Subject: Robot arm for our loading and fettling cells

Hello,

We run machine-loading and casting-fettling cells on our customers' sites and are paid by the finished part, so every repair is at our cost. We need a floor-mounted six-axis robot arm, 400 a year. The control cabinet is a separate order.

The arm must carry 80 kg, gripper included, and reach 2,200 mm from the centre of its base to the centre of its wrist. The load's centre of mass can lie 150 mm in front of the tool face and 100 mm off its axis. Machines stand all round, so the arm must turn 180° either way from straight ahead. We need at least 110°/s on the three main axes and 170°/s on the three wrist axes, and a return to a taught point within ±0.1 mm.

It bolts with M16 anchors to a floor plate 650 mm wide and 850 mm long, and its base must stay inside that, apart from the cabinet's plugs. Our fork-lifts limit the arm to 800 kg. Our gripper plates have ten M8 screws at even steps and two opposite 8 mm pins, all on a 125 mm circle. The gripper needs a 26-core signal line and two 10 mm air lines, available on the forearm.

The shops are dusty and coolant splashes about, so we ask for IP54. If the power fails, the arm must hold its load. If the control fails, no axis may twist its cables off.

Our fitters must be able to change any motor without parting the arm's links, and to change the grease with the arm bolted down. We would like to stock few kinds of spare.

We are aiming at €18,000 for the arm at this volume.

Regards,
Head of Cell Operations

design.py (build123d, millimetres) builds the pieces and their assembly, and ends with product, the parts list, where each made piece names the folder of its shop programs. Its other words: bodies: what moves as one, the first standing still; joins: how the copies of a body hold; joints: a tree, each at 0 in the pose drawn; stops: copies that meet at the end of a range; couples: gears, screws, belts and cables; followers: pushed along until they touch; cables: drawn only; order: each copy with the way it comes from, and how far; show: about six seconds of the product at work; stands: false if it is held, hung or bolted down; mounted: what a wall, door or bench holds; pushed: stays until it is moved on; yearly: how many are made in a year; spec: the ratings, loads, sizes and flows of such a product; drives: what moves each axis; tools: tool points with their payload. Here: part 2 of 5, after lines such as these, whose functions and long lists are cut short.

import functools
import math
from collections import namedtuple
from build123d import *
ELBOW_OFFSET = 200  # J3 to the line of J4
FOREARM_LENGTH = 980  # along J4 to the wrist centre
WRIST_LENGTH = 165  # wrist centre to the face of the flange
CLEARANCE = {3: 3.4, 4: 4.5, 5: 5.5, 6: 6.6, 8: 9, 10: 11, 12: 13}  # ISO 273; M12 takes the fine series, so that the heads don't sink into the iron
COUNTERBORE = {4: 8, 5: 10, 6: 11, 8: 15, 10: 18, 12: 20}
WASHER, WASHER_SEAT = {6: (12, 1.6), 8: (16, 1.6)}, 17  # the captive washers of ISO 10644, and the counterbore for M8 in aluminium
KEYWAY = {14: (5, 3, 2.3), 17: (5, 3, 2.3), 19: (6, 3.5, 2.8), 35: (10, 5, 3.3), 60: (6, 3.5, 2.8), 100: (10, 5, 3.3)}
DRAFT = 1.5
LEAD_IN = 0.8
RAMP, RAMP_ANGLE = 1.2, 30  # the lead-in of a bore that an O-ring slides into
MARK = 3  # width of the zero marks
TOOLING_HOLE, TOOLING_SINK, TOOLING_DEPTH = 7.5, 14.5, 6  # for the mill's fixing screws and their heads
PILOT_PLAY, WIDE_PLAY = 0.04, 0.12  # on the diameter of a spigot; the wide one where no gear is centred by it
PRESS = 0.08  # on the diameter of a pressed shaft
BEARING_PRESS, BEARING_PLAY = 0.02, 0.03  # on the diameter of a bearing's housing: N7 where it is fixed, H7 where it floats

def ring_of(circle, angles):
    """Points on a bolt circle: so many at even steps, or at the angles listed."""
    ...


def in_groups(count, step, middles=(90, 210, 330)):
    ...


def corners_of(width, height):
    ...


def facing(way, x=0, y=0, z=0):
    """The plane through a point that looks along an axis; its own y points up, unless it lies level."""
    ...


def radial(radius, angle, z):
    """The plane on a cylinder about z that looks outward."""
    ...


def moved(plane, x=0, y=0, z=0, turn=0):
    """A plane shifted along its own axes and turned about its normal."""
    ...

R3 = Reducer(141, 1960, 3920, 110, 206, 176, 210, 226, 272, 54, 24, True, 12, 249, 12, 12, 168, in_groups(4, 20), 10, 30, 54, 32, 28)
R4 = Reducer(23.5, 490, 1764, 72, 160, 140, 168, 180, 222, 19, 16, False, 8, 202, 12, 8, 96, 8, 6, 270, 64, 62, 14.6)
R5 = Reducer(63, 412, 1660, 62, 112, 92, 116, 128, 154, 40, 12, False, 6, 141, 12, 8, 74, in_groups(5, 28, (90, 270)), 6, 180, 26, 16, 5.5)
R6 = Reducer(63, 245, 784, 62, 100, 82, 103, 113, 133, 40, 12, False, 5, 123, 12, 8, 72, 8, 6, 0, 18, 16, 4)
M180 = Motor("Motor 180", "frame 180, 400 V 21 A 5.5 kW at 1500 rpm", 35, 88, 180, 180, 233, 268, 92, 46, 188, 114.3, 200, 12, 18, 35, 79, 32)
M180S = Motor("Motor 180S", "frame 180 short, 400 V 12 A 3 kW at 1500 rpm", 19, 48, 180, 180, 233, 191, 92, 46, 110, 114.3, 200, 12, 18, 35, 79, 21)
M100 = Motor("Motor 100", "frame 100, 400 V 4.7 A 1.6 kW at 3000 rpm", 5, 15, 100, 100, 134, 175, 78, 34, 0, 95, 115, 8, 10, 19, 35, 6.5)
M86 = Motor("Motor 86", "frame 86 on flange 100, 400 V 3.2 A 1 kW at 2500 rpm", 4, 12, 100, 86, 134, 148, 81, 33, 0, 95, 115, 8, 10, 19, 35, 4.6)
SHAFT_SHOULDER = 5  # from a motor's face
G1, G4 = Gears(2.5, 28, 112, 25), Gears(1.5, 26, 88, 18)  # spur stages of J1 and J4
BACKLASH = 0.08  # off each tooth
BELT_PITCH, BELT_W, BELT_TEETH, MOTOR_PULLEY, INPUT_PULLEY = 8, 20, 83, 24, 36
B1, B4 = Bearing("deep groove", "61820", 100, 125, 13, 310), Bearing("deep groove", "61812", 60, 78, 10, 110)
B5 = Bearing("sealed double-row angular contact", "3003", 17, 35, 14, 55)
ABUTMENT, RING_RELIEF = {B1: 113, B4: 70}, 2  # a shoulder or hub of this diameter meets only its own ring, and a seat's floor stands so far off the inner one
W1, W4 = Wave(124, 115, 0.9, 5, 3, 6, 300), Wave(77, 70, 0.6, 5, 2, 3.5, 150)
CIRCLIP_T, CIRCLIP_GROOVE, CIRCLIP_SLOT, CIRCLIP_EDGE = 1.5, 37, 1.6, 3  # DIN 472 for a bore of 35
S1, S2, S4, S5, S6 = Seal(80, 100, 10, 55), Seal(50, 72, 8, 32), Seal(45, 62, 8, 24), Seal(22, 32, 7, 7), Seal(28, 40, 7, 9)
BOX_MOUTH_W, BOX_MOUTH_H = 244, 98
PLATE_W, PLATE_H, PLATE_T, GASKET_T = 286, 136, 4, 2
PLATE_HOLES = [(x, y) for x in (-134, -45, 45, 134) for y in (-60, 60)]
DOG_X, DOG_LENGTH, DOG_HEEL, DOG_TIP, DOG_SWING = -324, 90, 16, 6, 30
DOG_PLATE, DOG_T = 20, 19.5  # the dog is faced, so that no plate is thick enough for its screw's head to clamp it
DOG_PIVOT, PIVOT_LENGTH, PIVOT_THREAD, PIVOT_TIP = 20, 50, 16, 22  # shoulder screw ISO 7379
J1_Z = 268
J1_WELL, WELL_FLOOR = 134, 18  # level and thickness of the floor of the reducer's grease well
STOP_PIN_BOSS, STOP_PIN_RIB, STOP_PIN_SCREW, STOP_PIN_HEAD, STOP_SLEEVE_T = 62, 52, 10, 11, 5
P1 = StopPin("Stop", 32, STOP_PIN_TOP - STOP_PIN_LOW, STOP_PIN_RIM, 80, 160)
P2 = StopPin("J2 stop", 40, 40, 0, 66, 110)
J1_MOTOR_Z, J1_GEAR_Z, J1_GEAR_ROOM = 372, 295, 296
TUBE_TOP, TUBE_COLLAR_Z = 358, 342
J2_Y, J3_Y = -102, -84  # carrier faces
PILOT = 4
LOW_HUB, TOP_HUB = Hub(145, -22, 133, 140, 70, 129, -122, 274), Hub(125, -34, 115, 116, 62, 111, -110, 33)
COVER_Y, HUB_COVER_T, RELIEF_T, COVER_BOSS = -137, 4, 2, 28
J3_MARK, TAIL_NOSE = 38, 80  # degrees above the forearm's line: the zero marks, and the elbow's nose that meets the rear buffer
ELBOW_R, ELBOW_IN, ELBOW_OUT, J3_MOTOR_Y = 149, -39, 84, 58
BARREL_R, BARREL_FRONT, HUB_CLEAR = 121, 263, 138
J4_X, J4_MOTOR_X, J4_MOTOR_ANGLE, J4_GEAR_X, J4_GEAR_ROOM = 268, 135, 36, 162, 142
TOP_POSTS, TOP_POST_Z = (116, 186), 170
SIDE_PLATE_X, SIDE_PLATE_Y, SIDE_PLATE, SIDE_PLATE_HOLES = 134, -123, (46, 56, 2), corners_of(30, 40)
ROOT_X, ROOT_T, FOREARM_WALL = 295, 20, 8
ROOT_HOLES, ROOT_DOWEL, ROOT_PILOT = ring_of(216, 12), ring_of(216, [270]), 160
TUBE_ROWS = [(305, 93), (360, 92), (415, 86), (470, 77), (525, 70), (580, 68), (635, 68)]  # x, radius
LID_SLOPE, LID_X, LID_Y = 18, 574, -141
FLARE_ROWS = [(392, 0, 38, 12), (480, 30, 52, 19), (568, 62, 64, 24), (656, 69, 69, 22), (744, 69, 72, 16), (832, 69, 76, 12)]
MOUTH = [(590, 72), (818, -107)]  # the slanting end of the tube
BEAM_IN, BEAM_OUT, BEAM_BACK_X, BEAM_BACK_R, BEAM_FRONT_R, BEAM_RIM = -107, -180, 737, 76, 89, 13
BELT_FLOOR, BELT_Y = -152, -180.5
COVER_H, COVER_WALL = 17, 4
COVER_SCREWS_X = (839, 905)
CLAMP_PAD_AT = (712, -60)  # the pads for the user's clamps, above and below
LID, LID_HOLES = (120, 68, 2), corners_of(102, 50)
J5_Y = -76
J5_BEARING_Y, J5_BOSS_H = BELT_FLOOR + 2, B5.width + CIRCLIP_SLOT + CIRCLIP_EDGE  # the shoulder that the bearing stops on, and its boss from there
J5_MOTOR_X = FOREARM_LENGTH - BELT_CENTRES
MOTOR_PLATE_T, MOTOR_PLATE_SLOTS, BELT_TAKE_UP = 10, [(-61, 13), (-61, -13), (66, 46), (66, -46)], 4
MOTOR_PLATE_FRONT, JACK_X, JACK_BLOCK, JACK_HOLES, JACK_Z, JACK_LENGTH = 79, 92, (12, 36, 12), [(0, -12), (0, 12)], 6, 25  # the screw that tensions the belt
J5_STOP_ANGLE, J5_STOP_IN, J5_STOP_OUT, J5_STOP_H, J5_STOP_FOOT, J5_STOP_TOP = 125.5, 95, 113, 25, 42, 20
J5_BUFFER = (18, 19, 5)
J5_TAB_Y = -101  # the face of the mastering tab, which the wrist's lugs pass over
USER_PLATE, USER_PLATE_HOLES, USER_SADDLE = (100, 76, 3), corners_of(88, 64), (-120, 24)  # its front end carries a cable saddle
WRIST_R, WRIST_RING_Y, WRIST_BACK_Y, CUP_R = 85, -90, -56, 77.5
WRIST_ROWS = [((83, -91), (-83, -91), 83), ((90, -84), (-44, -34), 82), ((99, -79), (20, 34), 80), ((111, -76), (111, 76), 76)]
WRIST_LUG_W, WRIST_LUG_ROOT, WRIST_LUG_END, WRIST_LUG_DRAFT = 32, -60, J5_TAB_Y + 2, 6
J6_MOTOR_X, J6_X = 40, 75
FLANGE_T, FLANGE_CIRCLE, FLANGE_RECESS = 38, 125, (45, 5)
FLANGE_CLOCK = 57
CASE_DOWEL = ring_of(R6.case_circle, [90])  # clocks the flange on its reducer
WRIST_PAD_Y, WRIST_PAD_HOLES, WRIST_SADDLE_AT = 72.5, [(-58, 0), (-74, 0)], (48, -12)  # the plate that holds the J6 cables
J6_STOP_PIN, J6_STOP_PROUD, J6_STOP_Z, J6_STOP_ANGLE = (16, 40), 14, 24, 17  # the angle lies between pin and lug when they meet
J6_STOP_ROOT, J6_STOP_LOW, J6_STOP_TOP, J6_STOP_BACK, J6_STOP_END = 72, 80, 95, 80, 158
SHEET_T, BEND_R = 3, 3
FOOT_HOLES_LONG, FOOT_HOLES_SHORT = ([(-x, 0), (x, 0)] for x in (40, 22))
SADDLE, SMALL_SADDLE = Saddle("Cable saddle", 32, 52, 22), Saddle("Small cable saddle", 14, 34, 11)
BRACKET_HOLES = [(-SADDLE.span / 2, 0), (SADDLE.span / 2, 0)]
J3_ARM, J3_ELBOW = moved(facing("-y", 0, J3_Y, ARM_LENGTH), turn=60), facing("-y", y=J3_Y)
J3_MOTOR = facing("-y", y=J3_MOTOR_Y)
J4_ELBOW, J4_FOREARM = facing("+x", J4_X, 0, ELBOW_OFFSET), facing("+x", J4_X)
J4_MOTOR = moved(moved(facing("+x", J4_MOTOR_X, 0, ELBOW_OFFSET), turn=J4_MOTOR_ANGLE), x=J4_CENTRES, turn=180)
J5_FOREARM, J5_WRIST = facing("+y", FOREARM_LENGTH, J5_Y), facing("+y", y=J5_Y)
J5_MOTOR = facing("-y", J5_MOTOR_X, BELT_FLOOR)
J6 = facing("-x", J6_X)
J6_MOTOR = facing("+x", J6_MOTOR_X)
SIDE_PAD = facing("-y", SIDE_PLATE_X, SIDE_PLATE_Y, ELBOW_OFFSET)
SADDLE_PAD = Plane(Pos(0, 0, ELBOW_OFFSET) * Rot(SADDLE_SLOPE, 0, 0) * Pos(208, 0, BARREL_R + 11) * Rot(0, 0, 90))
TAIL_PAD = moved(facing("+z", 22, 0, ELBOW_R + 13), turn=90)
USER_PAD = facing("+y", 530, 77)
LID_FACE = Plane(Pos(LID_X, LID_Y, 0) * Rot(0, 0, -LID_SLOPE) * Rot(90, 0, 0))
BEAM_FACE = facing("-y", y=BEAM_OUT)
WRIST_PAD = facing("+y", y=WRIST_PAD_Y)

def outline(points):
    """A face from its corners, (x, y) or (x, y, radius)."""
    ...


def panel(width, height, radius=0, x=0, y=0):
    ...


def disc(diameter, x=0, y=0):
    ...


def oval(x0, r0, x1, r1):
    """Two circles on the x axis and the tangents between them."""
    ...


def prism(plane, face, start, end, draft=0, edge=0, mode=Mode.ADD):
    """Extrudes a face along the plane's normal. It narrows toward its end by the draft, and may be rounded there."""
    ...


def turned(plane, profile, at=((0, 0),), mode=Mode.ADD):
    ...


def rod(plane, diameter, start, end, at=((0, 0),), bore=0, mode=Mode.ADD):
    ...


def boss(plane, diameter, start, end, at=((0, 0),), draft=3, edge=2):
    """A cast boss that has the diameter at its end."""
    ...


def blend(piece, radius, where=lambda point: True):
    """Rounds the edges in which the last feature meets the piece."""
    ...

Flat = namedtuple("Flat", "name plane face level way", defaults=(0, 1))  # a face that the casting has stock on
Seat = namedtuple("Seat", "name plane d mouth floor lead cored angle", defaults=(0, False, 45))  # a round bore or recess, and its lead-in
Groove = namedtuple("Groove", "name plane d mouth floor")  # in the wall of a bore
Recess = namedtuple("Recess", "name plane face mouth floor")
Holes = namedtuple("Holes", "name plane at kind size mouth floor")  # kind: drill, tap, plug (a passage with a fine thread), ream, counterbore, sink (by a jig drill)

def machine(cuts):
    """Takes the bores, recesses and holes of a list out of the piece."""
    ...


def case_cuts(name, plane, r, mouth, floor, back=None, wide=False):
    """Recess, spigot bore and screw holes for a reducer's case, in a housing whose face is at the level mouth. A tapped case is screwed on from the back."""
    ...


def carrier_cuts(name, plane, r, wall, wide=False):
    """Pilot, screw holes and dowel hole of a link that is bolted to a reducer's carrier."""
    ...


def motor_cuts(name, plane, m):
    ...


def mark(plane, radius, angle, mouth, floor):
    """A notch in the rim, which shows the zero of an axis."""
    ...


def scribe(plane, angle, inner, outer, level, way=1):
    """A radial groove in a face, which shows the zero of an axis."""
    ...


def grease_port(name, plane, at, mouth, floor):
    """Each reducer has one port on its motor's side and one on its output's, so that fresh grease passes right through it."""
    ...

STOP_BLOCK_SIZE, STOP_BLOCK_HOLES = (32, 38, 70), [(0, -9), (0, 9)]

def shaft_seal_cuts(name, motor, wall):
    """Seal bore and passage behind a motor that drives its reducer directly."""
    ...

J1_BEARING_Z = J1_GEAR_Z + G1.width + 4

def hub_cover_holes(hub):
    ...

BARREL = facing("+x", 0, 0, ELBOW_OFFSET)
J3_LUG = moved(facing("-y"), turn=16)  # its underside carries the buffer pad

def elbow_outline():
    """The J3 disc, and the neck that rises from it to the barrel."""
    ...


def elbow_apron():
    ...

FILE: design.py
@functools.cache
def elbow_skin():
    with BuildPart() as elbow:
        rod(BARREL, 2 * BARREL_R, 20, BARREL_FRONT)
        boss(Plane.XY, 27, ELBOW_OFFSET + BARREL_R - 8, ELBOW_OFFSET + TOP_POST_Z, [(x, 0) for x in TOP_POSTS], draft=6, edge=0)
        blend(elbow, 5)
        for x, side in ((x, side) for x in TOP_POSTS for side in (-1, 1)):  # a rib in front of each post
            prism(facing("-y", x, 0, ELBOW_OFFSET + BARREL_R), outline([(0, -6), (54, -6), (48, 12, 4), (22, 21, 12), (11, 42), (0, 42)]), 0, 5 * side, 5)
        prism(SIDE_PAD, panel(SIDE_PLATE[0] + 2, SIDE_PLATE[1] + 2, 4), -12, 0, 4)
        prism(SADDLE_PAD, panel(76, 44, 5), -22, 0, 4)
        blend(elbow, 4)
        prism(J4_MOTOR, panel(M100.frame + 10, M100.frame + 10, 14), 0, 62, edge=8)
        prism(J3_LUG, outline([(120, 0), (165, 0, 3), (164, 24, 3), (134, 70, 14), (138, 112), (70, 112)]), 30, 102, DRAFT, edge=2)
        # The tail slants down over the hub of the lower arm
        tail = [(98, 130), (100, 30, 120), (78, -28, 120), (22, -72), (22, -130), (0, -130), (0, 130)]
        prism(facing("-y", z=ELBOW_OFFSET), outline(tail), -130, 130, mode=Mode.SUBTRACT)
        prism(BARREL, outline([(-104, -47, 20), (140, -47), (140, 140), (42, 140), (14, 92, 20), (-60, 92, 45), (-104, 28, 60)]), 0, J4_MOTOR_X, mode=Mode.SUBTRACT)
        prism(moved(facing("-y"), turn=TAIL_NOSE), outline([(130, 0), (160, 0, 3), (170, -34), (130, -34)]), 30, 102, DRAFT, edge=2)  # meets the rear buffer of J3
        rod(facing("-y"), 2 * HUB_CLEAR, -130, 130, mode=Mode.SUBTRACT)
        prism(facing("-y"), elbow_outline(), 0, -ELBOW_IN, DRAFT, edge=3)
        prism(facing("-y"), elbow_outline(), 0, -ELBOW_OUT, DRAFT, edge=8)
        add(elbow_apron())
        prism(facing("-z", BARREL_FRONT - 11, 0, ELBOW_OFFSET - BARREL_R), panel(18, 13, 2), -4, 13, DRAFT, edge=1)  # meets the J4 stop
        prism(TAIL_PAD, panel(70, 26, 5), -20, 0, 4)
        prism(facing("-y"), outline([(50, 138, 6), (104, 104, 80), (140, 46, 5), (146, 138, 10)]), -ELBOW_OUT - 1, 16, 1, mode=Mode.SUBTRACT)  # lightening pocket
    return elbow.part


J3_WELL, J3_PLUGS = -R3.length - 3, [(0, -104)]
J4_WELL, J4_BEARING_X, J4_SEAL_X = -R4.length - 2, J4_GEAR_X - 4, J4_MOTOR_X + 3
J4_PLUGS = ring_of(110, [200])
ELBOW_CUTS = [
    *case_cuts("J3", J3_ELBOW, R3, J3_Y - ELBOW_IN, J3_WELL, J3_Y - ELBOW_OUT),
    scribe(facing("-y"), J3_MARK, HUB_CLEAR - 2, 158, 102),
    Flat("side pad", SIDE_PAD, None),
    Holes("side plate screws", SIDE_PAD, SIDE_PLATE_HOLES, "tap", 4, 0, -8),
    Seat("J3 motor recess", J3_MOTOR, M180S.diagonal + 3, J3_MOTOR_Y - ELBOW_OUT, 0, 0, True),
    *motor_cuts("J3", J3_MOTOR, M180S),
    *shaft_seal_cuts("J3", J3_MOTOR, J3_MOTOR_Y - J3_Y + J3_WELL),
    grease_port("J3 grease", J3_MOTOR, J3_PLUGS, 0, J3_MOTOR_Y - J3_Y + J3_WELL + 1),
    Flat("barrel face", BARREL, None, BARREL_FRONT),
    mark(BARREL, BARREL_R, 180, BARREL_FRONT, BARREL_FRONT - 12),
    *case_cuts("J4", J4_ELBOW, R4, BARREL_FRONT - J4_X, J4_WELL),
    Seat("gear room", BARREL, J4_GEAR_ROOM, J4_X + J4_WELL, J4_BEARING_X, 0, True),
    Seat("floating bearing H7", BARREL, B4.outside + BEARING_PLAY, J4_BEARING_X, J4_BEARING_X - B4.width - W4.height, LEAD_IN),
    Seat("tube seal bore H8", BARREL, S4.outside, J4_BEARING_X - B4.width - W4.height, J4_SEAL_X, 0.5),
    Seat("tube passage", BARREL, S4.shaft + 8, J4_SEAL_X, J4_MOTOR_X - 4, 0, True),
    Flat("J4 motor face", J4_MOTOR, panel(M100.frame + 12, M100.frame + 12, 14), 0, -1),
    *motor_cuts("J4", J4_MOTOR, M100),
    Seat("pinion room", J4_MOTOR, 48, M100.recess, J4_X + J4_WELL - J4_MOTOR_X + 1, 0, True),  # runs through into the reducer's well
    grease_port("J4 grease", BARREL, J4_PLUGS, J4_MOTOR_X, J4_BEARING_X + 1),
    Flat("top posts", Plane.XY, None, ELBOW_OFFSET + TOP_POST_Z),
    Holes("user threads", Plane.XY, [(x, 0) for x in TOP_POSTS], "tap", 10, ELBOW_OFFSET + TOP_POST_Z, ELBOW_OFFSET + TOP_POST_Z - 20),
    Flat("tail pad", TAIL_PAD, None),
    Holes("tail bracket screws", TAIL_PAD, BRACKET_HOLES, "tap", 6, 0, -11),
    Flat("bracket pad", SADDLE_PAD, None),
    Holes("bracket screws", SADDLE_PAD, BRACKET_HOLES, "tap", 6, 0, -11)]


def make_elbow_housing():
    with BuildPart() as elbow:
        add(elbow_skin())
        machine(ELBOW_CUTS)
    return elbow.part


# ---------------------------------------------------------------- forearm
def beam_outline(inset=0):
    return oval(BEAM_BACK_X, BEAM_BACK_R - inset, FOREARM_LENGTH, BEAM_FRONT_R - inset)


def flare(wall):
    """The body that grows out of the tube toward the side beam; its slanting side is flat."""
    slope, sections = math.tan(math.radians(LID_SLOPE)), []
    for x, inner, half, radius in FLARE_ROWS:
        outer = LID_Y - (x - LID_X) * slope + wall
        sections.append(facing("+x", x) * panel(inner - wall - outer, 2 * (half - wall), max(radius - wall, 5), (inner - wall + outer) / 2))
    return Solid.make_loft([section.outer_wire() for section in sections])


def j5_stop_face(side):
    """The plane at the root of a J5 stop that faces the wrist's lug, parallel to its flank. x points away from J5 for side 1 and toward it for side -1, and y along the face."""
    flank = WRIST_LUG_W / 2 - (WRIST_LUG_ROOT - BEAM_IN) * math.tan(math.radians(WRIST_LUG_DRAFT))
    place = Pos(FOREARM_LENGTH, BEAM_IN, 0) * Rot(0, side * J5_STOP_ANGLE, 0) * Pos((J5_STOP_IN + J5_STOP_OUT) / 2, 0, -side * flank) * Rot(-side * WRIST_LUG_DRAFT, 0, 0)
    return Plane(place * Rot(0, 90 - 90 * side, 0)).offset(-J5_BUFFER[2])


@functools.cache
def forearm_skin():
    with BuildPart() as forearm:
        add(flare(0))
        split(bisect_by=facing("+y", y=BEAM_OUT + 4))
        loft([facing("+x", x) * disc(2 * radius) for x, radius in TUBE_ROWS])
        blend(forearm, 15, lambda p: p.Y < 0 and p.X < 600)
        prism(Plane.XY, outline([MOUTH[0], (*MOUTH[1], 30), (900, BEAM_IN - 1), (900, 120), (MOUTH[0][0] - 20, 120)]), -100, 100, mode=Mode.SUBTRACT)
        front = ROOT_X + ROOT_T
        turned(facing("+x"), [(0, ROOT_X), (BARREL_R, ROOT_X), (BARREL_R, front, 3), (TUBE_ROWS[0][1] - 2, front, 14), (TUBE_ROWS[0][1] - 4, front + 22), (0, front + 22)])
        prism(facing("-y"), beam_outline(), -BEAM_IN, -BEAM_OUT)
        prism(facing("-y"), panel(18, 70, 8, 366), 70, 96, 4, edge=2)  # pad for the rating plate
        blend(forearm, 2)
        prism(USER_PAD, panel(USER_PLATE[0] + 6, USER_PLATE[1] + 6, 8), -34, 0, 3)
        for way in ("+z", "-z"):  # pads for the user's clamps
            prism(facing(way, *CLAMP_PAD_AT), panel(30, 46, 14), 60, 78, 12, edge=2)
        boss(facing("-z", FOREARM_LENGTH - 18, -141), 36, BEAM_FRONT_R - 6, BEAM_FRONT_R + 1, edge=1)  # round pad under the J5 reducer
        tab = [(-124, BEAM_FRONT_R - 6), (-117, 100, 3), (J5_TAB_Y, 100, 2), (J5_TAB_Y, WRIST_R + 3), (BEAM_IN - 1, WRIST_R + 3), (BEAM_IN - 1, BEAM_FRONT_R - 6)]
        prism(facing("+x", FOREARM_LENGTH), outline([(y, -r, *corner) for y, r, *corner in tab]), -10, 10)  # mastering tab for J5
        buttress = outline([(-3, -0.5), (0, 0, 3), (0, J5_STOP_H, 1), (J5_STOP_TOP, J5_STOP_H + 2, 6), (J5_STOP_FOOT, 3, 8), (J5_STOP_FOOT + 12, 3), (J5_STOP_FOOT, -6)])
        for face in map(j5_stop_face, (1, -1)):
            prism(Plane(face.origin, -face.z_dir, face.x_dir), buttress, (J5_STOP_IN - J5_STOP_OUT) / 2, (J5_STOP_OUT - J5_STOP_IN) / 2)
    return forearm.part

@functools.cache
def forearm_room():
    """The passage through the tube, the belt case, and the windows for the J5 motor and the lid."""
    with BuildPart() as room:
        add(flare(FOREARM_WALL))
        split(bisect_by=facing("+y", y=BELT_FLOOR + 14))
        split(bisect_by=facing("-x", MOUTH[1][0] - 6))
        loft([facing("+x", x) * disc(2 * min(radius - FOREARM_WALL - 1, ROOT_PILOT / 2 - 3)) for x, radius in [(ROOT_X - 10, 93), *TUBE_ROWS[1:]]])
        prism(facing("-y"), beam_outline(BEAM_RIM), 10 - BEAM_OUT, 3 - BELT_FLOOR, edge=2)
        prism(J5_MOTOR, panel(M100.frame + 8, M100.frame + 4, 12), 10, -60)
        prism(LID_FACE, panel(LID[0] - 34, LID[1] - 30, 10), 5, -40)
        prism(USER_PAD, panel(USER_PLATE[0] - 24, USER_PLATE[1] - 20, 10), 5, -50)
        rod(facing("-y", FOREARM_LENGTH, J5_BEARING_Y), B5.outside + 16, 0, J5_BOSS_H, mode=Mode.SUBTRACT)
        prism(J5_MOTOR, panel(16, 42, 6, MOTOR_PLATE_SLOTS[0][0] - 1), -12, -24, mode=Mode.SUBTRACT)  # keeps the rear threads blind
    return room.part


def cover_holes():
    """The screws round the oval cover."""
    inset, slope = BEAM_RIM / 2, (BEAM_FRONT_R - BEAM_BACK_R) / (FOREARM_LENGTH - BEAM_BACK_X)
    front = [(FOREARM_LENGTH + x, y) for x, y in ring_of(2 * (BEAM_FRONT_R - inset), [-90, 0, 90])]
    back = [(BEAM_BACK_X + x, y) for x, y in ring_of(2 * (BEAM_BACK_R - inset), [117, 243])]
    return front + back + [(x, side * (BEAM_BACK_R - inset + slope * (x - BEAM_BACK_X))) for x in COVER_SCREWS_X for side in (-1, 1)]


J5_WELL = -R5.length - 2
J5_OUTSIDE, J5_INLET = facing("-y", FOREARM_LENGTH), facing("+z", FOREARM_LENGTH, J5_Y + J5_WELL - 2, BEAM_FRONT_R)
JACK = moved(J5_MOTOR, JACK_X)
TOOLING_HOLES = [(66, y) for y in (-30, -15, 0, 15, 30)]
CIRCLIP_Z = B5.width - J5_BEARING_Y
FOREARM_CUTS = [
    Flat("root face", facing("+x"), None, ROOT_X, -1),
    Seat("root pilot H7", facing("+x"), ROOT_PILOT, ROOT_X, ROOT_X + 5, LEAD_IN),
    Holes("root screws", facing("+x"), ROOT_HOLES, "tap", 6, ROOT_X, ROOT_X + 15),
    Holes("root dowel", facing("+x"), ROOT_DOWEL, "ream", 6, ROOT_X, ROOT_X + 8),
    Flat("wrist face", J5_FOREARM, disc(2 * WRIST_R + 3), BEAM_IN - J5_Y),
    scribe(J5_FOREARM, -90, WRIST_R + 2, 102, J5_TAB_Y - J5_Y),
    *case_cuts("J5", J5_FOREARM, R5, BEAM_IN - J5_Y, J5_WELL),
    Seat("shaft seal bore H8", J5_FOREARM, S5.outside, J5_WELL, J5_WELL - S5.width - 0.5, 0.5),
    Flat("cover face", BEAM_FACE, None),
    Recess("motor plate seat", BEAM_FACE, oval(BEAM_BACK_X, BEAM_BACK_R - BEAM_RIM - 1, J5_MOTOR_X + 58, BEAM_BACK_R - BEAM_RIM + 1), BEAM_OUT - BELT_FLOOR + 3, BEAM_OUT - BELT_FLOOR),
    Flat("bearing boss", J5_OUTSIDE, disc(B5.outside + 18), J5_BOSS_H - J5_BEARING_Y),
    Seat("input bearing N7", J5_OUTSIDE, B5.outside - BEARING_PRESS, J5_BOSS_H - J5_BEARING_Y, -J5_BEARING_Y, 0.5),
    Groove("circlip groove", J5_OUTSIDE, CIRCLIP_GROOVE, CIRCLIP_Z + CIRCLIP_SLOT, CIRCLIP_Z),
    Seat("shaft passage", J5_OUTSIDE, S5.outside - 3, -J5_BEARING_Y, -J5_BEARING_Y - 4),
    grease_port("J5 grease", J5_INLET, [(0, 0)], 0, R5.body / 2 - 10 - BEAM_FRONT_R),
    Holes("cover screws", BEAM_FACE, cover_holes(), "tap", 5, 0, -14),
    Holes("motor plate screws", J5_MOTOR, MOTOR_PLATE_SLOTS, "tap", 6, 0, -17),
    Holes("tooling holes", J5_MOTOR, TOOLING_HOLES, "drill", TOOLING_HOLE, 0, BELT_FLOOR - BEAM_IN - 1),  # the motor plate closes them
    Holes("jack block screws", JACK, JACK_HOLES, "tap", 5, 0, -11),
    Flat("user pad", USER_PAD, None),
    Holes("user plate screws", USER_PAD, USER_PLATE_HOLES, "tap", 4, 0, -10),
    Recess("lid seat", LID_FACE, panel(LID[0] + 1, LID[1] + 1, 6.5), 0, -LID[2]),
    Holes("lid screws", LID_FACE, LID_HOLES, "tap", 4, -LID[2], -LID[2] - 10)]


def make_forearm():
    with BuildPart() as forearm:
        add(forearm_skin())
        add(forearm_room(), mode=Mode.SUBTRACT)
        machine(FOREARM_CUTS)
    return forearm.part


@functools.cache
def belt_cover_skin():
    with BuildPart() as cover:
        prism(Plane.XY, beam_outline(), 0, COVER_H, 2, edge=7)
    return cover.part


@functools.cache
def belt_cover_room():
    with BuildPart() as room:
        prism(Plane.XY, beam_outline(BEAM_RIM), 0, COVER_H - COVER_WALL, 3, edge=3)
    return room.part


COVER_SEAT = COVER_H - 10
BELT_COVER_CUTS = [
    Flat("gasket face", Plane.XY, None, 0, -1),
    Holes("screw heads", Plane.XY, cover_holes(), "counterbore", COUNTERBORE[5], COVER_H, COVER_SEAT),
    Holes("rim screws", Plane.XY, cover_holes(), "drill", CLEARANCE[5], 0, COVER_SEAT + 1)]


def make_belt_cover():
    with BuildPart() as cover:
        add(belt_cover_skin())
        add(belt_cover_room(), mode=Mode.SUBTRACT)
        machine(BELT_COVER_CUTS)
    return cover.part


# ---------------------------------------------------------------- wrist body
CUP_END = WRIST_LENGTH - FLANGE_T - 1


def bend_section(inner, outer, half):
    """An ellipse that stands on the line between two points of the plan."""
    inner, outer = Vector(inner), Vector(outer)
    along = (inner - outer).normalized()
    return Wire.make_ellipse((inner - outer).length / 2, half, Plane((inner + outer) / 2, along, Vector(0, 0, 1).cross(along)))


@functools.cache
def wrist_skin():
    with BuildPart() as wrist:
        add(Solid.make_loft([bend_section(*row) for row in WRIST_ROWS]))
        rod(facing("+y"), 2 * WRIST_R, BEAM_IN + 1, WRIST_RING_Y)
        turned(facing("+x"), [(0, J6_MOTOR_X), (CUP_R - 7, J6_MOTOR_X), (CUP_R, J6_MOTOR_X + 36, 80), (CUP_R, CUP_END), (0, CUP_END)])
        # Room for the J6 motor
        prism(facing("-x"), panel(200, M86.frame + 10, 12, -100 - WRIST_BACK_Y), -J6_MOTOR_X, 120, mode=Mode.SUBTRACT)
        half = WRIST_LUG_W / 2
        prism(facing("-y"), outline([(74, -half), (120, -half, 3), (120, half, 3), (74, half)]), -WRIST_LUG_ROOT, -WRIST_LUG_END, WRIST_LUG_DRAFT, edge=2)  # meets the J5 stops, and has the zero mark of J5 and J6
        prism(moved(facing("-y"), turn=130), panel(20, 16, 3, WRIST_R - 2), -WRIST_RING_Y + 1, -WRIST_LUG_END, 3)  # lug for the mastering gauge
        # The J6 stop reaches over the flange, and its flanks lie along the pin that meets them
        lean = math.radians(J6_STOP_ANGLE)
        low, high = (z * math.tan(lean) - J6_STOP_PIN[0] / 2 / math.cos(lean) for z in (J6_STOP_ROOT, J6_STOP_TOP))
        prism(facing("+x"), outline([(-low, J6_STOP_ROOT), (low, J6_STOP_ROOT), (high, J6_STOP_TOP, 4), (-high, J6_STOP_TOP, 4)]), J6_STOP_BACK, J6_STOP_END, edge=2)
    return wrist.part


J5_BOLT_Y, J6_BOLT_X = WRIST_BACK_Y - 11, J6_X - 18
J6_INLET, J5_OUTLET = facing("-z", J6_X - 12, 0, -CUP_R), facing("-x", -56, J5_Y + 10)
J6_SEAL_Z = M86.recess + S6.width + 1.5
WRIST_CUTS = [
    Flat("J5 face", J5_WRIST, None, BEAM_IN + 1 - J5_Y, -1),
    Seat("J5 reducer room", J5_WRIST, R5.body + 3, BEAM_IN + 1 - J5_Y, -PILOT, 0, True),
    *carrier_cuts("J5", J5_WRIST, R5, J5_BOLT_Y - J5_Y, wide=True),
    Holes("J5 screw heads", J5_WRIST, R5.holes, "counterbore", WASHER_SEAT, WRIST_BACK_Y - J5_Y, J5_BOLT_Y - J5_Y),
    Holes("J5 grease way", J5_WRIST, [(0, 0)], "drill", 8, 0, 12),
    Holes("J5 plug seat", J5_OUTLET, [(0, 0)], "counterbore", 14, 20, 0),
    grease_port("grease", J5_OUTLET, [(0, 0)], 0, J5_OUTLET.origin.X),
    scribe(facing("-y"), 0, WRIST_R + 6, 119, -WRIST_LUG_END),
    Recess("cable plate flat", WRIST_PAD, panel(64, 70, 11, -54), CUP_R - WRIST_PAD_Y, 0),
    Holes("cable plate screws", WRIST_PAD, WRIST_PAD_HOLES, "tap", 5, 0, -11),
    Flat("J6 face", J6, None, J6_X - CUP_END, -1),
    Recess("room under the J6 stop", J6, panel(50, 10, 0, 0, J6_STOP_LOW - 5), J6_X - J6_STOP_END, J6_X - CUP_END),
    Seat("J6 reducer room", J6, R6.flange + 3, J6_X - CUP_END, -R6.flange_at + 8, 0, True),
    Seat("J6 case room", J6, R6.body + 3, -R6.flange_at + 8, -PILOT, 0, True),
    *carrier_cuts("J6", J6, R6, J6_X - J6_BOLT_X),
    Flat("J6 motor face", J6_MOTOR, panel(M86.frame + 2, M86.frame + 2, 11), 0, -1),
    *motor_cuts("J6", J6_MOTOR, M86),
    Seat("J6 seal bore H8", J6_MOTOR, S6.outside, M86.recess, J6_SEAL_Z, 0.5),
    Seat("input passage", J6_MOTOR, S6.shaft + 7, J6_SEAL_Z, J6_X - J6_MOTOR_X + 1),
    grease_port("grease", J6_INLET, [(0, 0)], 0, 14 - CUP_R),
    Holes("J6 screw heads", J6, R6.holes, "counterbore", WASHER_SEAT, J6_X - J6_MOTOR_X - M86.recess, J6_X - J6_BOLT_X)]


def make_wrist_body():
    with BuildPart() as wrist:
        add(wrist_skin())
        machine(WRIST_CUTS)
    return wrist.part


# ---------------------------------------------------------------- hub covers
RELIEF = [(0.58, 0), (0.61, 9), (0.68, 16), (0.68, 25), (0.67, 34), (0.72, 42), (0.82, 44), (0.9, 37), (0.92, 24), (0.92, 8)]  # half an island: share of the radius, angle


@functools.cache
def hub_cover_skin(hub):
    """A disc with a raised island over each of the three groups of carrier screws, and a round boss between two of them."""
    rim = RELIEF + [(share, -angle) for share, angle in RELIEF[:0:-1]]
    with BuildPart() as cover:
        prism(Plane.XY, disc(2 * hub.cover), 0, HUB_COVER_T, 3)
        for middle in in_groups(1, 0):
            island = Edge.make_spline([Vector(share * hub.cover, 0).rotate(Axis.Z, middle + angle) for share, angle in rim], periodic=True)
            prism(Plane.XY, Face(Wire([island])), HUB_COVER_T, HUB_COVER_T + RELIEF_T)
        rod(Plane.XY, COVER_BOSS, HUB_COVER_T, HUB_COVER_T + RELIEF_T, ring_of(2 * hub.cover - COVER_BOSS - 8, [hub.boss_angle]))
    return cover.part


def hub_cover_cuts(hub):
    return [Flat("back", Plane.XY, None, 0, -1), Holes("screws", Plane.XY, hub_cover_holes(hub), "drill", CLEARANCE[4], 0, HUB_COVER_T + 1)]


def hub_cover(hub):
    with BuildPart() as cover:
        add(hub_cover_skin(hub))
        machine(hub_cover_cuts(hub))
    return cover.part


def make_shoulder_cover():
    return hub_cover(LOW_HUB)


def make_elbow_cover():
    return hub_cover(TOP_HUB)


# ---------------------------------------------------------------- turned pieces
# Each has an outside and an inside profile of (radius, z), both with z rising.
Turned = namedtuple("Turned", "outside inside")


def lathe_body(piece):
    inside = piece.inside or [(0, piece.outside[0][1]), (0, piece.outside[-1][1])]
    turned(Plane.XY, piece.outside + inside[::-1])


def bore_profile(diameter, start, end, lead=0.5):
    r = diameter / 2
    return [(r + lead, start), (r, start + lead), (r, end - lead), (r + lead, end)]


def cable_tube(seal, length, wall, head):
    """The far end, at z = -length, runs in the seal; the head has the collar and the seat that is pressed in."""
    r = seal.shaft / 2
    return Turned([(r - 1.2, -length), (r, 4 - length), *head], bore_profile(seal.shaft - 2 * wall, -length, head[-1][1], 1))


# z = 0 is the face of the collar that bears
J1_SEAT_R, J4_SEAT_R = ((seal.shaft + 1 + PRESS) / 2 for seal in (S1, S4))
J1_SEAT, J4_SEAT = TUBE_TOP - TUBE_COLLAR_Z, 22
J1_TUBE = cable_tube(S1, TUBE_COLLAR_Z - J1_WELL + 18, 4, [(S1.shaft / 2, -4), (J1_SEAT_R + 3, -4), (J1_SEAT_R + 3, 0), (J1_SEAT_R, 0), (J1_SEAT_R, J1_SEAT - 2), (J1_SEAT_R - 0.7, J1_SEAT)])
J4_TUBE = cable_tube(S4, ROOT_X - J4_MOTOR_X + 4, 3, [(S4.shaft / 2, -J4_SEAT - 2), (J4_SEAT_R, -J4_SEAT), (J4_SEAT_R, 0), (S4.shaft / 2 + 5, 0), (S4.shaft / 2 + 5, 3), (S4.shaft / 2 + 4, 4)])


def make_j1_cable_tube():
    with BuildPart() as tube:
        lathe_body(J1_TUBE)
    return tube.part


def make_j4_cable_tube():
    with BuildPart() as tube:
        lathe_body(J4_TUBE)
    return tube.part


def pin_profile(p):
    """A rim keeps the sleeve on a hanging pin, and stands back behind it."""
    r = p.ground / 2
    tip = [(r + 2, 0), (r + 3, 1), (r + 3, p.rim), (r, p.rim)] if p.rim else [(r - 1, 0), (r, 1.5)]
    return Turned([*tip, (r, p.length - 1.5), (r - 1, p.length)], None)


def pin_holes(p):
    return [Holes("screw head", Plane.XY, [(0, 0)], "counterbore", COUNTERBORE[STOP_PIN_SCREW], 0, STOP_PIN_HEAD),
            Holes("screw", Plane.XY, [(0, 0)], "drill", CLEARANCE[STOP_PIN_SCREW], STOP_PIN_HEAD, p.length + 1)]


def turned_pin(p):
    with BuildPart() as pin:
        lathe_body(pin_profile(p))
        machine(pin_holes(p))
    return pin.part


def make_stop_pin():
    return turned_pin(P1)


def make_j2_stop_pin():
    return turned_pin(P2)


J4_STOP_SIZE, J4_STOP_SLOT = (50, 20, 28), 10  # the stop is let into the ring, so that its screws only hold it down
J4_RING_T, J4_RING_FLAT, J4_STOP_HOLES = ROOT_X - J4_X, BARREL_R - J4_STOP_SLOT, [(4, 0), (18, 0)]  # z = 0 lies on the J4 carrier
J4_RING_BORE = R4.head + WIDE_PLAY - PILOT_PLAY
J4_RING = Turned([(BARREL_R - 0.6, -PILOT), (BARREL_R, 0.6 - PILOT), (BARREL_R, J4_RING_T - 0.6), (BARREL_R - 0.6, J4_RING_T), ((ROOT_PILOT - WIDE_PLAY) / 2, J4_RING_T),
                  ((ROOT_PILOT - WIDE_PLAY) / 2, J4_RING_T + 3.2), (ROOT_PILOT / 2 - LEAD_IN, J4_RING_T + 4)],
                 [(J4_RING_BORE / 2 + LEAD_IN, -PILOT), (J4_RING_BORE / 2, LEAD_IN - PILOT), (J4_RING_BORE / 2, 0), (S4.shaft / 2 + 0.5, 0), (S4.shaft / 2 + 0.5, J4_RING_T - 0.5),
                  (S4.shaft / 2 + 1, J4_RING_T), (S4.shaft / 2 + 9, J4_RING_T), (S4.shaft / 2 + 13, J4_RING_T + 4)])
J4_RING_TOP = Plane((0, J4_RING_FLAT, 0), (0, 0, 1), (0, 1, 0))
J4_BOLT_Z, ROOT_BOLT_Z = 18, 10
J4_OUTLET, J4_OUTLET_R = radial(BARREL_R, 0, 13), 30
J4_RING_CUTS = [
    Holes("carrier screw heads", Plane.XY, R4.holes, "counterbore", WASHER_SEAT, J4_RING_T + 4, J4_BOLT_Z),
    Holes("carrier screws", Plane.XY, R4.holes, "drill", CLEARANCE[R4.screw], 0, J4_BOLT_Z + 1),
    Holes("dowel", Plane.XY, R4.dowel_hole, "ream", R4.dowel, 0, R4.dowel + 2),
    mark(Plane.XY, BARREL_R, 180, -PILOT, 8),
    Holes("root screw heads", Plane.XY, ROOT_HOLES, "counterbore", COUNTERBORE[6], -PILOT, ROOT_BOLT_Z),
    Holes("root screws", Plane.XY, ROOT_HOLES, "drill", CLEARANCE[6], ROOT_BOLT_Z, J4_RING_T + 1),
    Holes("root dowel", Plane.XY, ROOT_DOWEL, "ream", 6, J4_RING_T, J4_RING_T - 7),
    Holes("grease way", Plane.XY, [(J4_OUTLET_R, 0)], "drill", 8, 0, 15),
    grease_port("J4 grease outlet", J4_OUTLET, [(0, 0)], 0, J4_OUTLET_R + 1 - BARREL_R),
    Recess("stop slot", J4_RING_TOP, panel(70, J4_STOP_SIZE[1] + 0.1, 6, 12), J4_STOP_SLOT, 0),
    Holes("stop screws", J4_RING_TOP, J4_STOP_HOLES, "tap", 6, 0, -14)]


def make_j4_ring():
    with BuildPart() as ring:
        lathe_body(J4_RING)
        machine(J4_RING_CUTS)
    return ring.part


FLANGE_WELL = R6.length + R6.seat + 2  # z = 0 is the flange's back
FLANGE = Turned([(CUP_R - 0.5, 0), (CUP_R, 0.5), (CUP_R, FLANGE_T - 1), (CUP_R - 1, FLANGE_T)],
                [(R6.body / 2 + RAMP, 0), (R6.body / 2, 3), (R6.body / 2, FLANGE_WELL), (0, FLANGE_WELL), (0, FLANGE_T - FLANGE_RECESS[1]),
                 (FLANGE_RECESS[0] / 2, FLANGE_T - FLANGE_RECESS[1]), (FLANGE_RECESS[0] / 2, FLANGE_T - 0.5), (FLANGE_RECESS[0] / 2 + 0.5, FLANGE_T)])
J6_OUTLET = radial(CUP_R, 330, FLANGE_WELL + 1.5)
J6_STOP_SEAT = radial(CUP_R, 270, J6_STOP_Z)  # opposite the wrist's lug when J6 is at zero
FLANGE_CUTS = [
    Holes("tool threads", Plane.XY, ring_of(FLANGE_CIRCLE, [FLANGE_CLOCK + 18 + 36 * k for k in range(10)]), "tap", 8, FLANGE_T, FLANGE_T - 14),
    Holes("tool pins", Plane.XY, ring_of(FLANGE_CIRCLE, [FLANGE_CLOCK, FLANGE_CLOCK + 180]), "ream", 8, FLANGE_T, FLANGE_T - 10),
    Holes("reducer screws", Plane.XY, R6.case_holes, "tap", R6.case_screw, 0, 10),
    Holes("reducer dowel", Plane.XY, CASE_DOWEL, "ream", 6, 0, 7),
    Holes("stop pin", J6_STOP_SEAT, [(0, 0)], "ream", J6_STOP_PIN[0], 0, J6_STOP_PROUD - J6_STOP_PIN[1] - 1),
    grease_port("J6 grease outlet", J6_OUTLET, [(0, 0)], 0, R6.body / 2 - 8 - CUP_R),
    Recess("zero mark", moved(facing("-x", -CUP_R), turn=90), oval(-3, MARK / 2, 11, MARK / 2), 0, -1)]


def make_tool_flange():
    with BuildPart() as flange:
        lathe_body(FLANGE)
        machine(FLANGE_CUTS)
    return flange.part


def key_slot(diameter, z, length):
    """The keyway of a shaft along z, on its +x side."""
    width, depth, _ = KEYWAY[diameter]
    return Recess("keyway", Plane((diameter / 2, 0, z), (0, 0, 1), (1, 0, 0)), oval((width - length) / 2, width / 2, (length - width) / 2, width / 2), 0, -depth)


# The J5 input shaft runs along +y of the forearm; z = 0 is the face of the reducer's input gear. Its draw bolt clamps gear, seal sleeve and bearing against the collar
J5_SHAFT_Y, J5_SHAFT_END, J5_SHAFT_TIP, J5_KEY, J5_COLLAR_D = J5_Y - R5.length + 1, 14, 25, 20, 22
J5_COLLAR = J5_BEARING_Y - B5.width - J5_SHAFT_Y
J5_SLEEVE = (S5.shaft, B5.bore, J5_SHAFT_Y - J5_BEARING_Y)
PULLEY_W, PULLEY_RIM = BELT_W + 4, 1.5  # over its flanges or its hub, and each one's thickness
J5_PULLEY_Z = BELT_Y + PULLEY_W / 2 - J5_SHAFT_Y
J5_SHAFT = Turned([(B5.bore / 2 - 0.5, J5_PULLEY_Z - PULLEY_W), (B5.bore / 2, J5_PULLEY_Z - PULLEY_W + 0.5), (B5.bore / 2, J5_PULLEY_Z), (J5_COLLAR_D / 2, J5_PULLEY_Z),
                   (J5_COLLAR_D / 2, J5_COLLAR), (B5.bore / 2, J5_COLLAR), (B5.bore / 2, -2), (B5.bore / 2 - 0.6, -0.5), ((J5_SHAFT_END - PILOT_PLAY) / 2, -0.5),
                   ((J5_SHAFT_END - PILOT_PLAY) / 2, J5_SHAFT_TIP - 0.5), (J5_SHAFT_END / 2 - 0.5, J5_SHAFT_TIP)], None)
J5_KEYS = ((J5_PULLEY_Z - PULLEY_W / 2, B5.bore), (J5_SHAFT_TIP / 2, J5_SHAFT_END))  # place and diameter
J5_SHAFT_CUTS = [*[key_slot(d, z, J5_KEY) for z, d in J5_KEYS], Holes("draw bolt", Plane.XY, [(0, 0)], "tap", 4, J5_SHAFT_TIP, J5_SHAFT_TIP - 11)]


def make_j5_input_shaft():
    with BuildPart() as shaft:
        lathe_body(J5_SHAFT)
        machine(J5_SHAFT_CUTS)
    return shaft.part


# ---------------------------------------------------------------- gears
Gear = namedtuple("Gear", "module teeth start end bore blank")  # the teeth run from start to end


def tooth_outline(module, teeth):
    """Involute teeth of 20 degrees, one of them on +x."""
    pitch, pressure = module * teeth / 2, math.radians(20)
    base, tip, root = pitch * math.cos(pressure), pitch + module, pitch - 1.25 * module

    def half_angle(r):
        rolled = math.acos(min(base / r, 1))
        return (math.pi * module / 2 - BACKLASH) / (2 * pitch) + math.tan(pressure) - pressure - math.tan(rolled) + rolled

    def at(r, angle):
        return Vector(r * math.cos(angle), r * math.sin(angle))

    step, form, edges = 2 * math.pi / teeth, max(base, root + 0.3 * module), []
    radii, foot = [form + (tip - form) * k / 4 for k in range(5)], min(half_angle(form) + 0.22 * module / root, 0.47 * step)
    for middle in (k * step for k in range(teeth)):
        up, down = ([at(root, middle + side * foot)] + [at(r, middle + side * half_angle(r)) for r in radii] for side in (-1, 1))
        edges += [Edge.make_spline(up), Edge.make_line(up[-1], down[-1]), Edge.make_spline(down[::-1]), Edge.make_line(down[0], at(root, middle + step - foot))]
    return Face(Wire(edges))


def pinion(g, m, start, end, hub):
    """It runs from the shoulder of the motor's shaft to the end of its teeth."""
    tip, low = g.module * (g.pinion + 2) / 2, SHAFT_SHOULDER
    outside = [(hub / 2 - 0.5, low), (hub / 2, low + 0.5), (hub / 2, start), (tip, start), (tip, end)]
    return Gear(g.module, g.pinion, start, end, m.shaft, Turned(outside, bore_profile(m.shaft, low, end)))


def centre_gear(g, bearing, start, length):
    """Its hub fills the room between the inner rings of two bearings, and its noses keep a soft core over the keyway."""
    tip, nose, hub, end = g.module * (g.wheel + 2) / 2, ABUTMENT[bearing] / 2, bearing.outside / 2 + 1, start + g.width
    outside = [(nose, 0), (nose, 2), (hub, 2), (hub, start), (tip, start), (tip, end), (nose, end), (nose, length)]
    return Gear(g.module, g.wheel, start, end, bearing.bore, Turned(outside, bore_profile(bearing.bore, 0, length)))


J4_HUB_X = J4_X - R4.length + 2  # the J4 centre gear points backward from here
J1_PINION = pinion(G1, M180, J1_MOTOR_Z - J1_GEAR_Z - G1.width - 2, M180.shaft_length + 0.5, 56)
J4_PINION = pinion(G4, M100, J4_GEAR_X - J4_MOTOR_X - 2, J4_GEAR_X - J4_MOTOR_X + G4.width + 2, 33)
J1_WHEEL = centre_gear(G1, B1, J1_GEAR_Z - J1_Z, J1_BEARING_Z - J1_Z)
J4_WHEEL = centre_gear(G4, B4, J4_HUB_X - J4_GEAR_X - G4.width, J4_HUB_X - J4_BEARING_X)


def hub_keyway(bore, start, end):
    width, _, depth = KEYWAY[bore]
    prism(Plane.XY, panel(bore / 2 + depth, width, 0, (bore / 2 + depth) / 2), start, end, mode=Mode.SUBTRACT)


def spur_gear(gear):
    root = gear.module * (gear.teeth / 2 - 1.25)
    with BuildPart() as wheel:
        lathe_body(Turned([(min(r, root - 1), z) for r, z in gear.blank.outside], gear.blank.inside))
        extrude(Plane.XY.offset(gear.start) * Face(tooth_outline(gear.module, gear.teeth).outer_wire(), [disc(2 * root - 4).outer_wire()]), gear.end - gear.start, (0, 0, 1))
        hub_keyway(gear.bore, gear.blank.inside[0][1], gear.blank.inside[-1][1])
    return wheel.part


def make_j1_pinion():
    return spur_gear(J1_PINION)


def make_j4_pinion():
    return spur_gear(J4_PINION)


def make_j1_centre_gear():
    return spur_gear(J1_WHEEL)


def make_j4_centre_gear():
    return spur_gear(J4_WHEEL)


# ---------------------------------------------------------------- stops
BUFFER = (22, 44, 5)
STOP_BLOCK_CUTS = [Holes("screw heads", Plane.XY, STOP_BLOCK_HOLES, "counterbore", COUNTERBORE[6], STOP_BLOCK_SIZE[2], STOP_BLOCK_SIZE[2] - 10),
                   Holes("screws", Plane.XY, STOP_BLOCK_HOLES, "drill", CLEARANCE[6], STOP_BLOCK_SIZE[2] - 10, -1)]
J4_STOP_MIDDLE = J4_RING_T - 1 - J4_STOP_SIZE[0] / 2
J4_STOP_CUTS = [Recess("relief over the barrel", Plane.XY, panel(40, 44, 6, -PILOT - 20), 0, J4_STOP_SLOT + 2),
                Holes("screw heads", Plane.XY, J4_STOP_HOLES, "counterbore", COUNTERBORE[6], J4_STOP_SIZE[2], J4_STOP_SIZE[2] - 9),
                Holes("screws", Plane.XY, J4_STOP_HOLES, "drill", CLEARANCE[6], J4_STOP_SIZE[2] - 9, -1)]


def make_j2_stop_block():
    with BuildPart() as block:
        prism(Plane.XY, panel(*STOP_BLOCK_SIZE[:2]), 0, STOP_BLOCK_SIZE[2])
        machine(STOP_BLOCK_CUTS)
    return block.part


def make_j4_stop():
    with BuildPart() as stop:
        prism(Plane.XY, panel(*J4_STOP_SIZE[:2], 0, J4_STOP_MIDDLE), 0, J4_STOP_SIZE[2])
        machine(J4_STOP_CUTS)
    return stop.part


JACK_BLOCK_CUTS = [Holes("screws", Plane.XY, JACK_HOLES, "drill", CLEARANCE[5], JACK_BLOCK[2], -1),
                   Holes("jack screw", facing("+x", JACK_BLOCK[0] / 2, 0, JACK_Z), [(0, 0)], "tap", 5, 0, -JACK_BLOCK[0] - 2)]


def make_jack_block():
    with BuildPart() as block:
        prism(Plane.XY, panel(*JACK_BLOCK[:2]), 0, JACK_BLOCK[2])
        machine(JACK_BLOCK_CUTS)
    return block.part


# ---------------------------------------------------------------- sheet pieces
Plate = namedtuple("Plate", "face t cutouts cuts", defaults=((),))  # cutouts by laser, cuts machined after it


def holes_of(diameter, points):
    return [disc(diameter, x, y) for x, y in points]


def flat_piece(plate):
    with BuildPart() as piece:
        extrude(Face(plate.face.outer_wire(), [face.outer_wire() for face in plate.cutouts]), plate.t, (0, 0, 1))
        machine(plate.cuts)
    return piece.part


Bulkhead = namedtuple("Bulkhead", "thread pitch collar front back nut bore")
SOCKET, AIR_PORT = Bulkhead(24, 1.5, 30, 22, 24, 30, 0), Bulkhead(16, 1, 20, 14, 24, 19, 10)
POWER_AT, POWER_BODY, POWER_BACK, POWER_FLANGE, POWER_HOLES = (-94, 0), (35, 86), 22, (44, 114), corners_of(32, 103)  # bulkhead housing of size 16B
SOCKETS_AT, AIR_AT, EARTH_AT = [(-44, 21), (-44, -21)], [(-4, 26), (-4, -26)], [(-4, 0)]
BOARD, BOARD_AT, BOARD_HOLES, BOARD_PLUG, STANDOFF = (88, 66, 1.6), (70, 0), corners_of(80, 58), (-38, 0), 8
BATTERY_LID, BATTERY_WINDOW, BATTERY_LID_HOLES = (114, 98, 2), (BOARD[0] + 8, BOARD[1] + 8), corners_of(64, 87)  # the board comes out on its lid
CASE_WALL, CASE_H, LEAD_D, LEAD_HOLE = 2, 29, 4, 8  # the case that keeps the board dry, and the hole for the grommet of its lead

CELLS_AT, HOLDER_PEGS, PEG_D = [(-16, 11), (-16, -11)], [(2.75, 6), (49.23, -6)], 2.64  # holders for AA cells: the plus pins, and the pegs from there
USER_SOCKET_AT, USER_AIR_AT = [(17, 0)], [(-20, 13), (-20, -13)]


def shifted(points, by):
    return [(x + by[0], y + by[1], *radius) for x, y, *radius in points]


CONNECTOR_PLATE = Plate(panel(PLATE_W, PLATE_H, 6), PLATE_T,
                        [*holes_of(CLEARANCE[5], PLATE_HOLES), *holes_of(SOCKET.thread + 0.5, SOCKETS_AT), *holes_of(AIR_PORT.thread + 0.5, AIR_AT),
                         *holes_of(CLEARANCE[6], EARTH_AT), panel(*BATTERY_WINDOW, 3, *BOARD_AT), panel(POWER_BODY[0] + 1, POWER_BODY[1] + 1, 2, *POWER_AT)],
                        [Holes("connector and lid screws", Plane.XY, shifted(POWER_HOLES, POWER_AT) + shifted(BATTERY_LID_HOLES, BOARD_AT), "tap", 4, PLATE_T, -2)])
BATTERY_PLATE = Plate(panel(*BATTERY_LID[:2], 6), BATTERY_LID[2], holes_of(CLEARANCE[4], BATTERY_LID_HOLES) + holes_of(CLEARANCE[3], BOARD_HOLES))
BATTERY_GASKET = Plate(panel(*BATTERY_LID[:2], 6), GASKET_T, [*holes_of(CLEARANCE[4], BATTERY_LID_HOLES), panel(*BATTERY_WINDOW, 3)])
CONNECTOR_GASKET = Plate(panel(PLATE_W, PLATE_H, 6), GASKET_T, [*holes_of(CLEARANCE[5], PLATE_HOLES), panel(BOX_MOUTH_W + 2, BOX_MOUTH_H + 2, 8)])
BELT_GASKET = Plate(beam_outline(0.3), GASKET_T, [*holes_of(CLEARANCE[5], cover_holes()), beam_outline(BEAM_RIM)])
SQUEEZED = 0.8 * GASKET_T
ACCESS_LID = Plate(panel(*LID[:2], 6), LID[2], holes_of(CLEARANCE[4], LID_HOLES))
ELBOW_PLATE = Plate(panel(*SIDE_PLATE[:2], 3), SIDE_PLATE[2], holes_of(CLEARANCE[4], SIDE_PLATE_HOLES))
USER_SADDLE_HOLES = shifted([(0, y) for y, _ in BRACKET_HOLES], USER_SADDLE)
USER_TONGUE = shifted([(36, 35, 12), (-10, 35, 6), (-10, -35, 6), (36, -35, 12)], USER_SADDLE)
USER_PANEL = Plate(outline([(x, y, 6) for x, y in corners_of(*USER_PLATE[:2])[:2]] + USER_TONGUE + [(x, y, 6) for x, y in corners_of(*USER_PLATE[:2])[2:]]), USER_PLATE[2],
                   [*holes_of(CLEARANCE[4], USER_PLATE_HOLES), *holes_of(CLEARANCE[5], USER_SADDLE_HOLES), *holes_of(SOCKET.thread + 0.5, USER_SOCKET_AT),
                    *holes_of(AIR_PORT.thread + 0.5, USER_AIR_AT)])
WRIST_SADDLE_HOLES = shifted([(0, -SMALL_SADDLE.span / 2), (0, SMALL_SADDLE.span / 2)], WRIST_SADDLE_AT)
WRIST_PLATE = Plate(outline([(-82, 12, 4), (-82, -12, 4), (20, -12, 12), (38, -37, 4), (58, -37, 4), (58, 12, 4)]), SHEET_T, holes_of(CLEARANCE[5], WRIST_PAD_HOLES + WRIST_SADDLE_HOLES))
# The elbow's saddle is turned toward the lower arm, so that the J3 loop leaves it sideways and stays clear of the turning J4 stop
ELBOW_SADDLE_AT, ELBOW_SADDLE_TURN = (-4, 58), -60
ELBOW_SADDLE_HOLES = shifted(ring_of(SADDLE.span, [ELBOW_SADDLE_TURN, ELBOW_SADDLE_TURN + 180]), ELBOW_SADDLE_AT)
ELBOW_BRACKET = Plate(panel(76, 106, 6, 0, 40), SHEET_T, holes_of(CLEARANCE[6], BRACKET_HOLES) + holes_of(CLEARANCE[5], ELBOW_SADDLE_HOLES))  # flat, so that the saddle's nuts clear the barrel
BUNDLES = ((-16, 33), (18, 29))  # place along y and diameter of the two wrapped bundles in the J1 tube
GROMMET = Plate((disc(2 * J1_TUBE.inside[1][0] + 0.6) - [disc(d, 0, y) for y, d in BUNDLES] - panel(1, 50, 0, 0, -15)).face(), 5, [])  # slit, to go round them
BUFFER_PAD = Plate(panel(*BUFFER[:2], 3), BUFFER[2], [])
J5_BUFFER_PAD = Plate(panel(*J5_BUFFER[:2], 2), J5_BUFFER[2], [])
SLOT_W = 7.2
STOP_DOG = Plate(oval(0, DOG_HEEL, DOG_LENGTH, DOG_TIP), DOG_T, [], [Holes("pivot", Plane.XY, [(0, 0)], "drill", DOG_PIVOT + 0.2, DOG_T, -2)])
MOTOR_PLATE = Plate(outline([(-76, -59, 40), (MOTOR_PLATE_FRONT, -59, 12), (MOTOR_PLATE_FRONT, 59, 12), (-76, 59, 40)]), MOTOR_PLATE_T,
                    [disc(M100.spigot - 1), *[oval(x - BELT_TAKE_UP / 2, SLOT_W / 2, x + BELT_TAKE_UP / 2, SLOT_W / 2).translate((0, y)) for x, y in MOTOR_PLATE_SLOTS]],
                    [Seat("motor spigot H7", Plane.XY, M100.spigot, MOTOR_PLATE_T, -0.5), Holes("motor screws", Plane.XY, M100.holes, "tap", M100.screw, MOTOR_PLATE_T, -3)])


def make_connector_plate():
    return flat_piece(CONNECTOR_PLATE)


def make_connector_gasket():
    return flat_piece(CONNECTOR_GASKET)


def make_battery_lid():
    return flat_piece(BATTERY_PLATE)


def make_battery_lid_gasket():
    return flat_piece(BATTERY_GASKET)


def make_cable_grommet():
    return flat_piece(GROMMET)


def make_belt_cover_gasket():
    return flat_piece(BELT_GASKET)


def make_access_lid():
    return flat_piece(ACCESS_LID)


def make_elbow_plate():
    return flat_piece(ELBOW_PLATE)


def make_user_plate():
    return flat_piece(USER_PANEL)


def make_wrist_cable_plate():
    return flat_piece(WRIST_PLATE)


def make_elbow_bracket():
    return flat_piece(ELBOW_BRACKET)


def make_buffer_pad():
    return flat_piece(BUFFER_PAD)


def make_j5_buffer_pad():
    return flat_piece(J5_BUFFER_PAD)


def make_stop_dog():
    return flat_piece(STOP_DOG)


def make_j5_motor_plate():
    return flat_piece(MOTOR_PLATE)


class Bracket(namedtuple("Bracket", "width back foot angle leg foot_holes leg_holes")):
    """A strip with one bend. The foot lies on z = 0 from y = -back to y = foot, where the bend starts; a positive angle folds up."""

    @property
    def hinge(self):
        return Axis((0, self.foot, SHEET_T + BEND_R if self.angle > 0 else -BEND_R), (1, 0, 0))

    @property
    def leg_plane(self):
        """The leg's underside, from the end of the bend."""
        at = self.hinge.position
        return Plane(Pos(at) * Rot(self.angle, 0, 0) * Pos(0, 0, -at.Z))


def saddle_holes(*middles, upright=False, span=SADDLE.span):
    return [(x + dx * (not upright), y + dx * upright) for x, y in middles for dx in (-span / 2, span / 2)]


TURRET_SADDLES, REAR_SADDLE, POCKET_SADDLE = [(-35, 40), (35, 40)], (0, 40), (0, 32)
TURRET_STRIP = Bracket(124, 16, 17, 90, 81, FOOT_HOLES_LONG, saddle_holes(*TURRET_SADDLES, upright=True))
REAR_STRIP = Bracket(80, 16, 17, 90, 87, FOOT_HOLES_SHORT, saddle_holes(REAR_SADDLE, upright=True))
POCKET_STRIP = Bracket(76, 13, 24, -8, 56, BRACKET_HOLES, saddle_holes(POCKET_SADDLE))
BASE_SADDLES = [(38, 62), (-38, 62)]
BASE_STRIP = Bracket(150, 9, 16, -90, 76, FOOT_HOLES_LONG, saddle_holes(*BASE_SADDLES))
CORNER_R = 6


def bracket(b):
    half = b.width / 2
    with BuildPart() as strip:
        prism(Plane.XY, outline([(-half, -b.back, CORNER_R), (half, -b.back, CORNER_R), (half, b.foot), (-half, b.foot)]), 0, SHEET_T)
        revolve(facing("+y", y=b.foot) * panel(b.width, SHEET_T, 0, 0, SHEET_T / 2), b.hinge if b.angle > 0 else b.hinge.reverse(), abs(b.angle))
        prism(b.leg_plane, outline([(-half, 0), (half, 0), (half, b.leg, CORNER_R), (-half, b.leg, CORNER_R)]), 0, SHEET_T)
        rod(Plane.XY, CLEARANCE[6], 0, SHEET_T, b.foot_holes, mode=Mode.SUBTRACT)
        rod(b.leg_plane, CLEARANCE[5], 0, SHEET_T, b.leg_holes, mode=Mode.SUBTRACT)
    return strip.part


def make_turret_bracket():
    return bracket(TURRET_STRIP)


def make_rear_bracket():
    return bracket(REAR_STRIP)


def make_base_bracket():
    return bracket(BASE_STRIP)


def make_clamp_bracket():
    return bracket(POCKET_STRIP)


@functools.cache
def battery_case_skin():
    with BuildPart() as case:
        prism(Plane.XY, panel(*BATTERY_LID[:2], 6), 0, CASE_WALL)
        prism(Plane.XY, panel(BATTERY_WINDOW[0] - 1, BATTERY_WINDOW[1] - 1, 5), CASE_WALL, CASE_H, 1, edge=3)
    return case.part
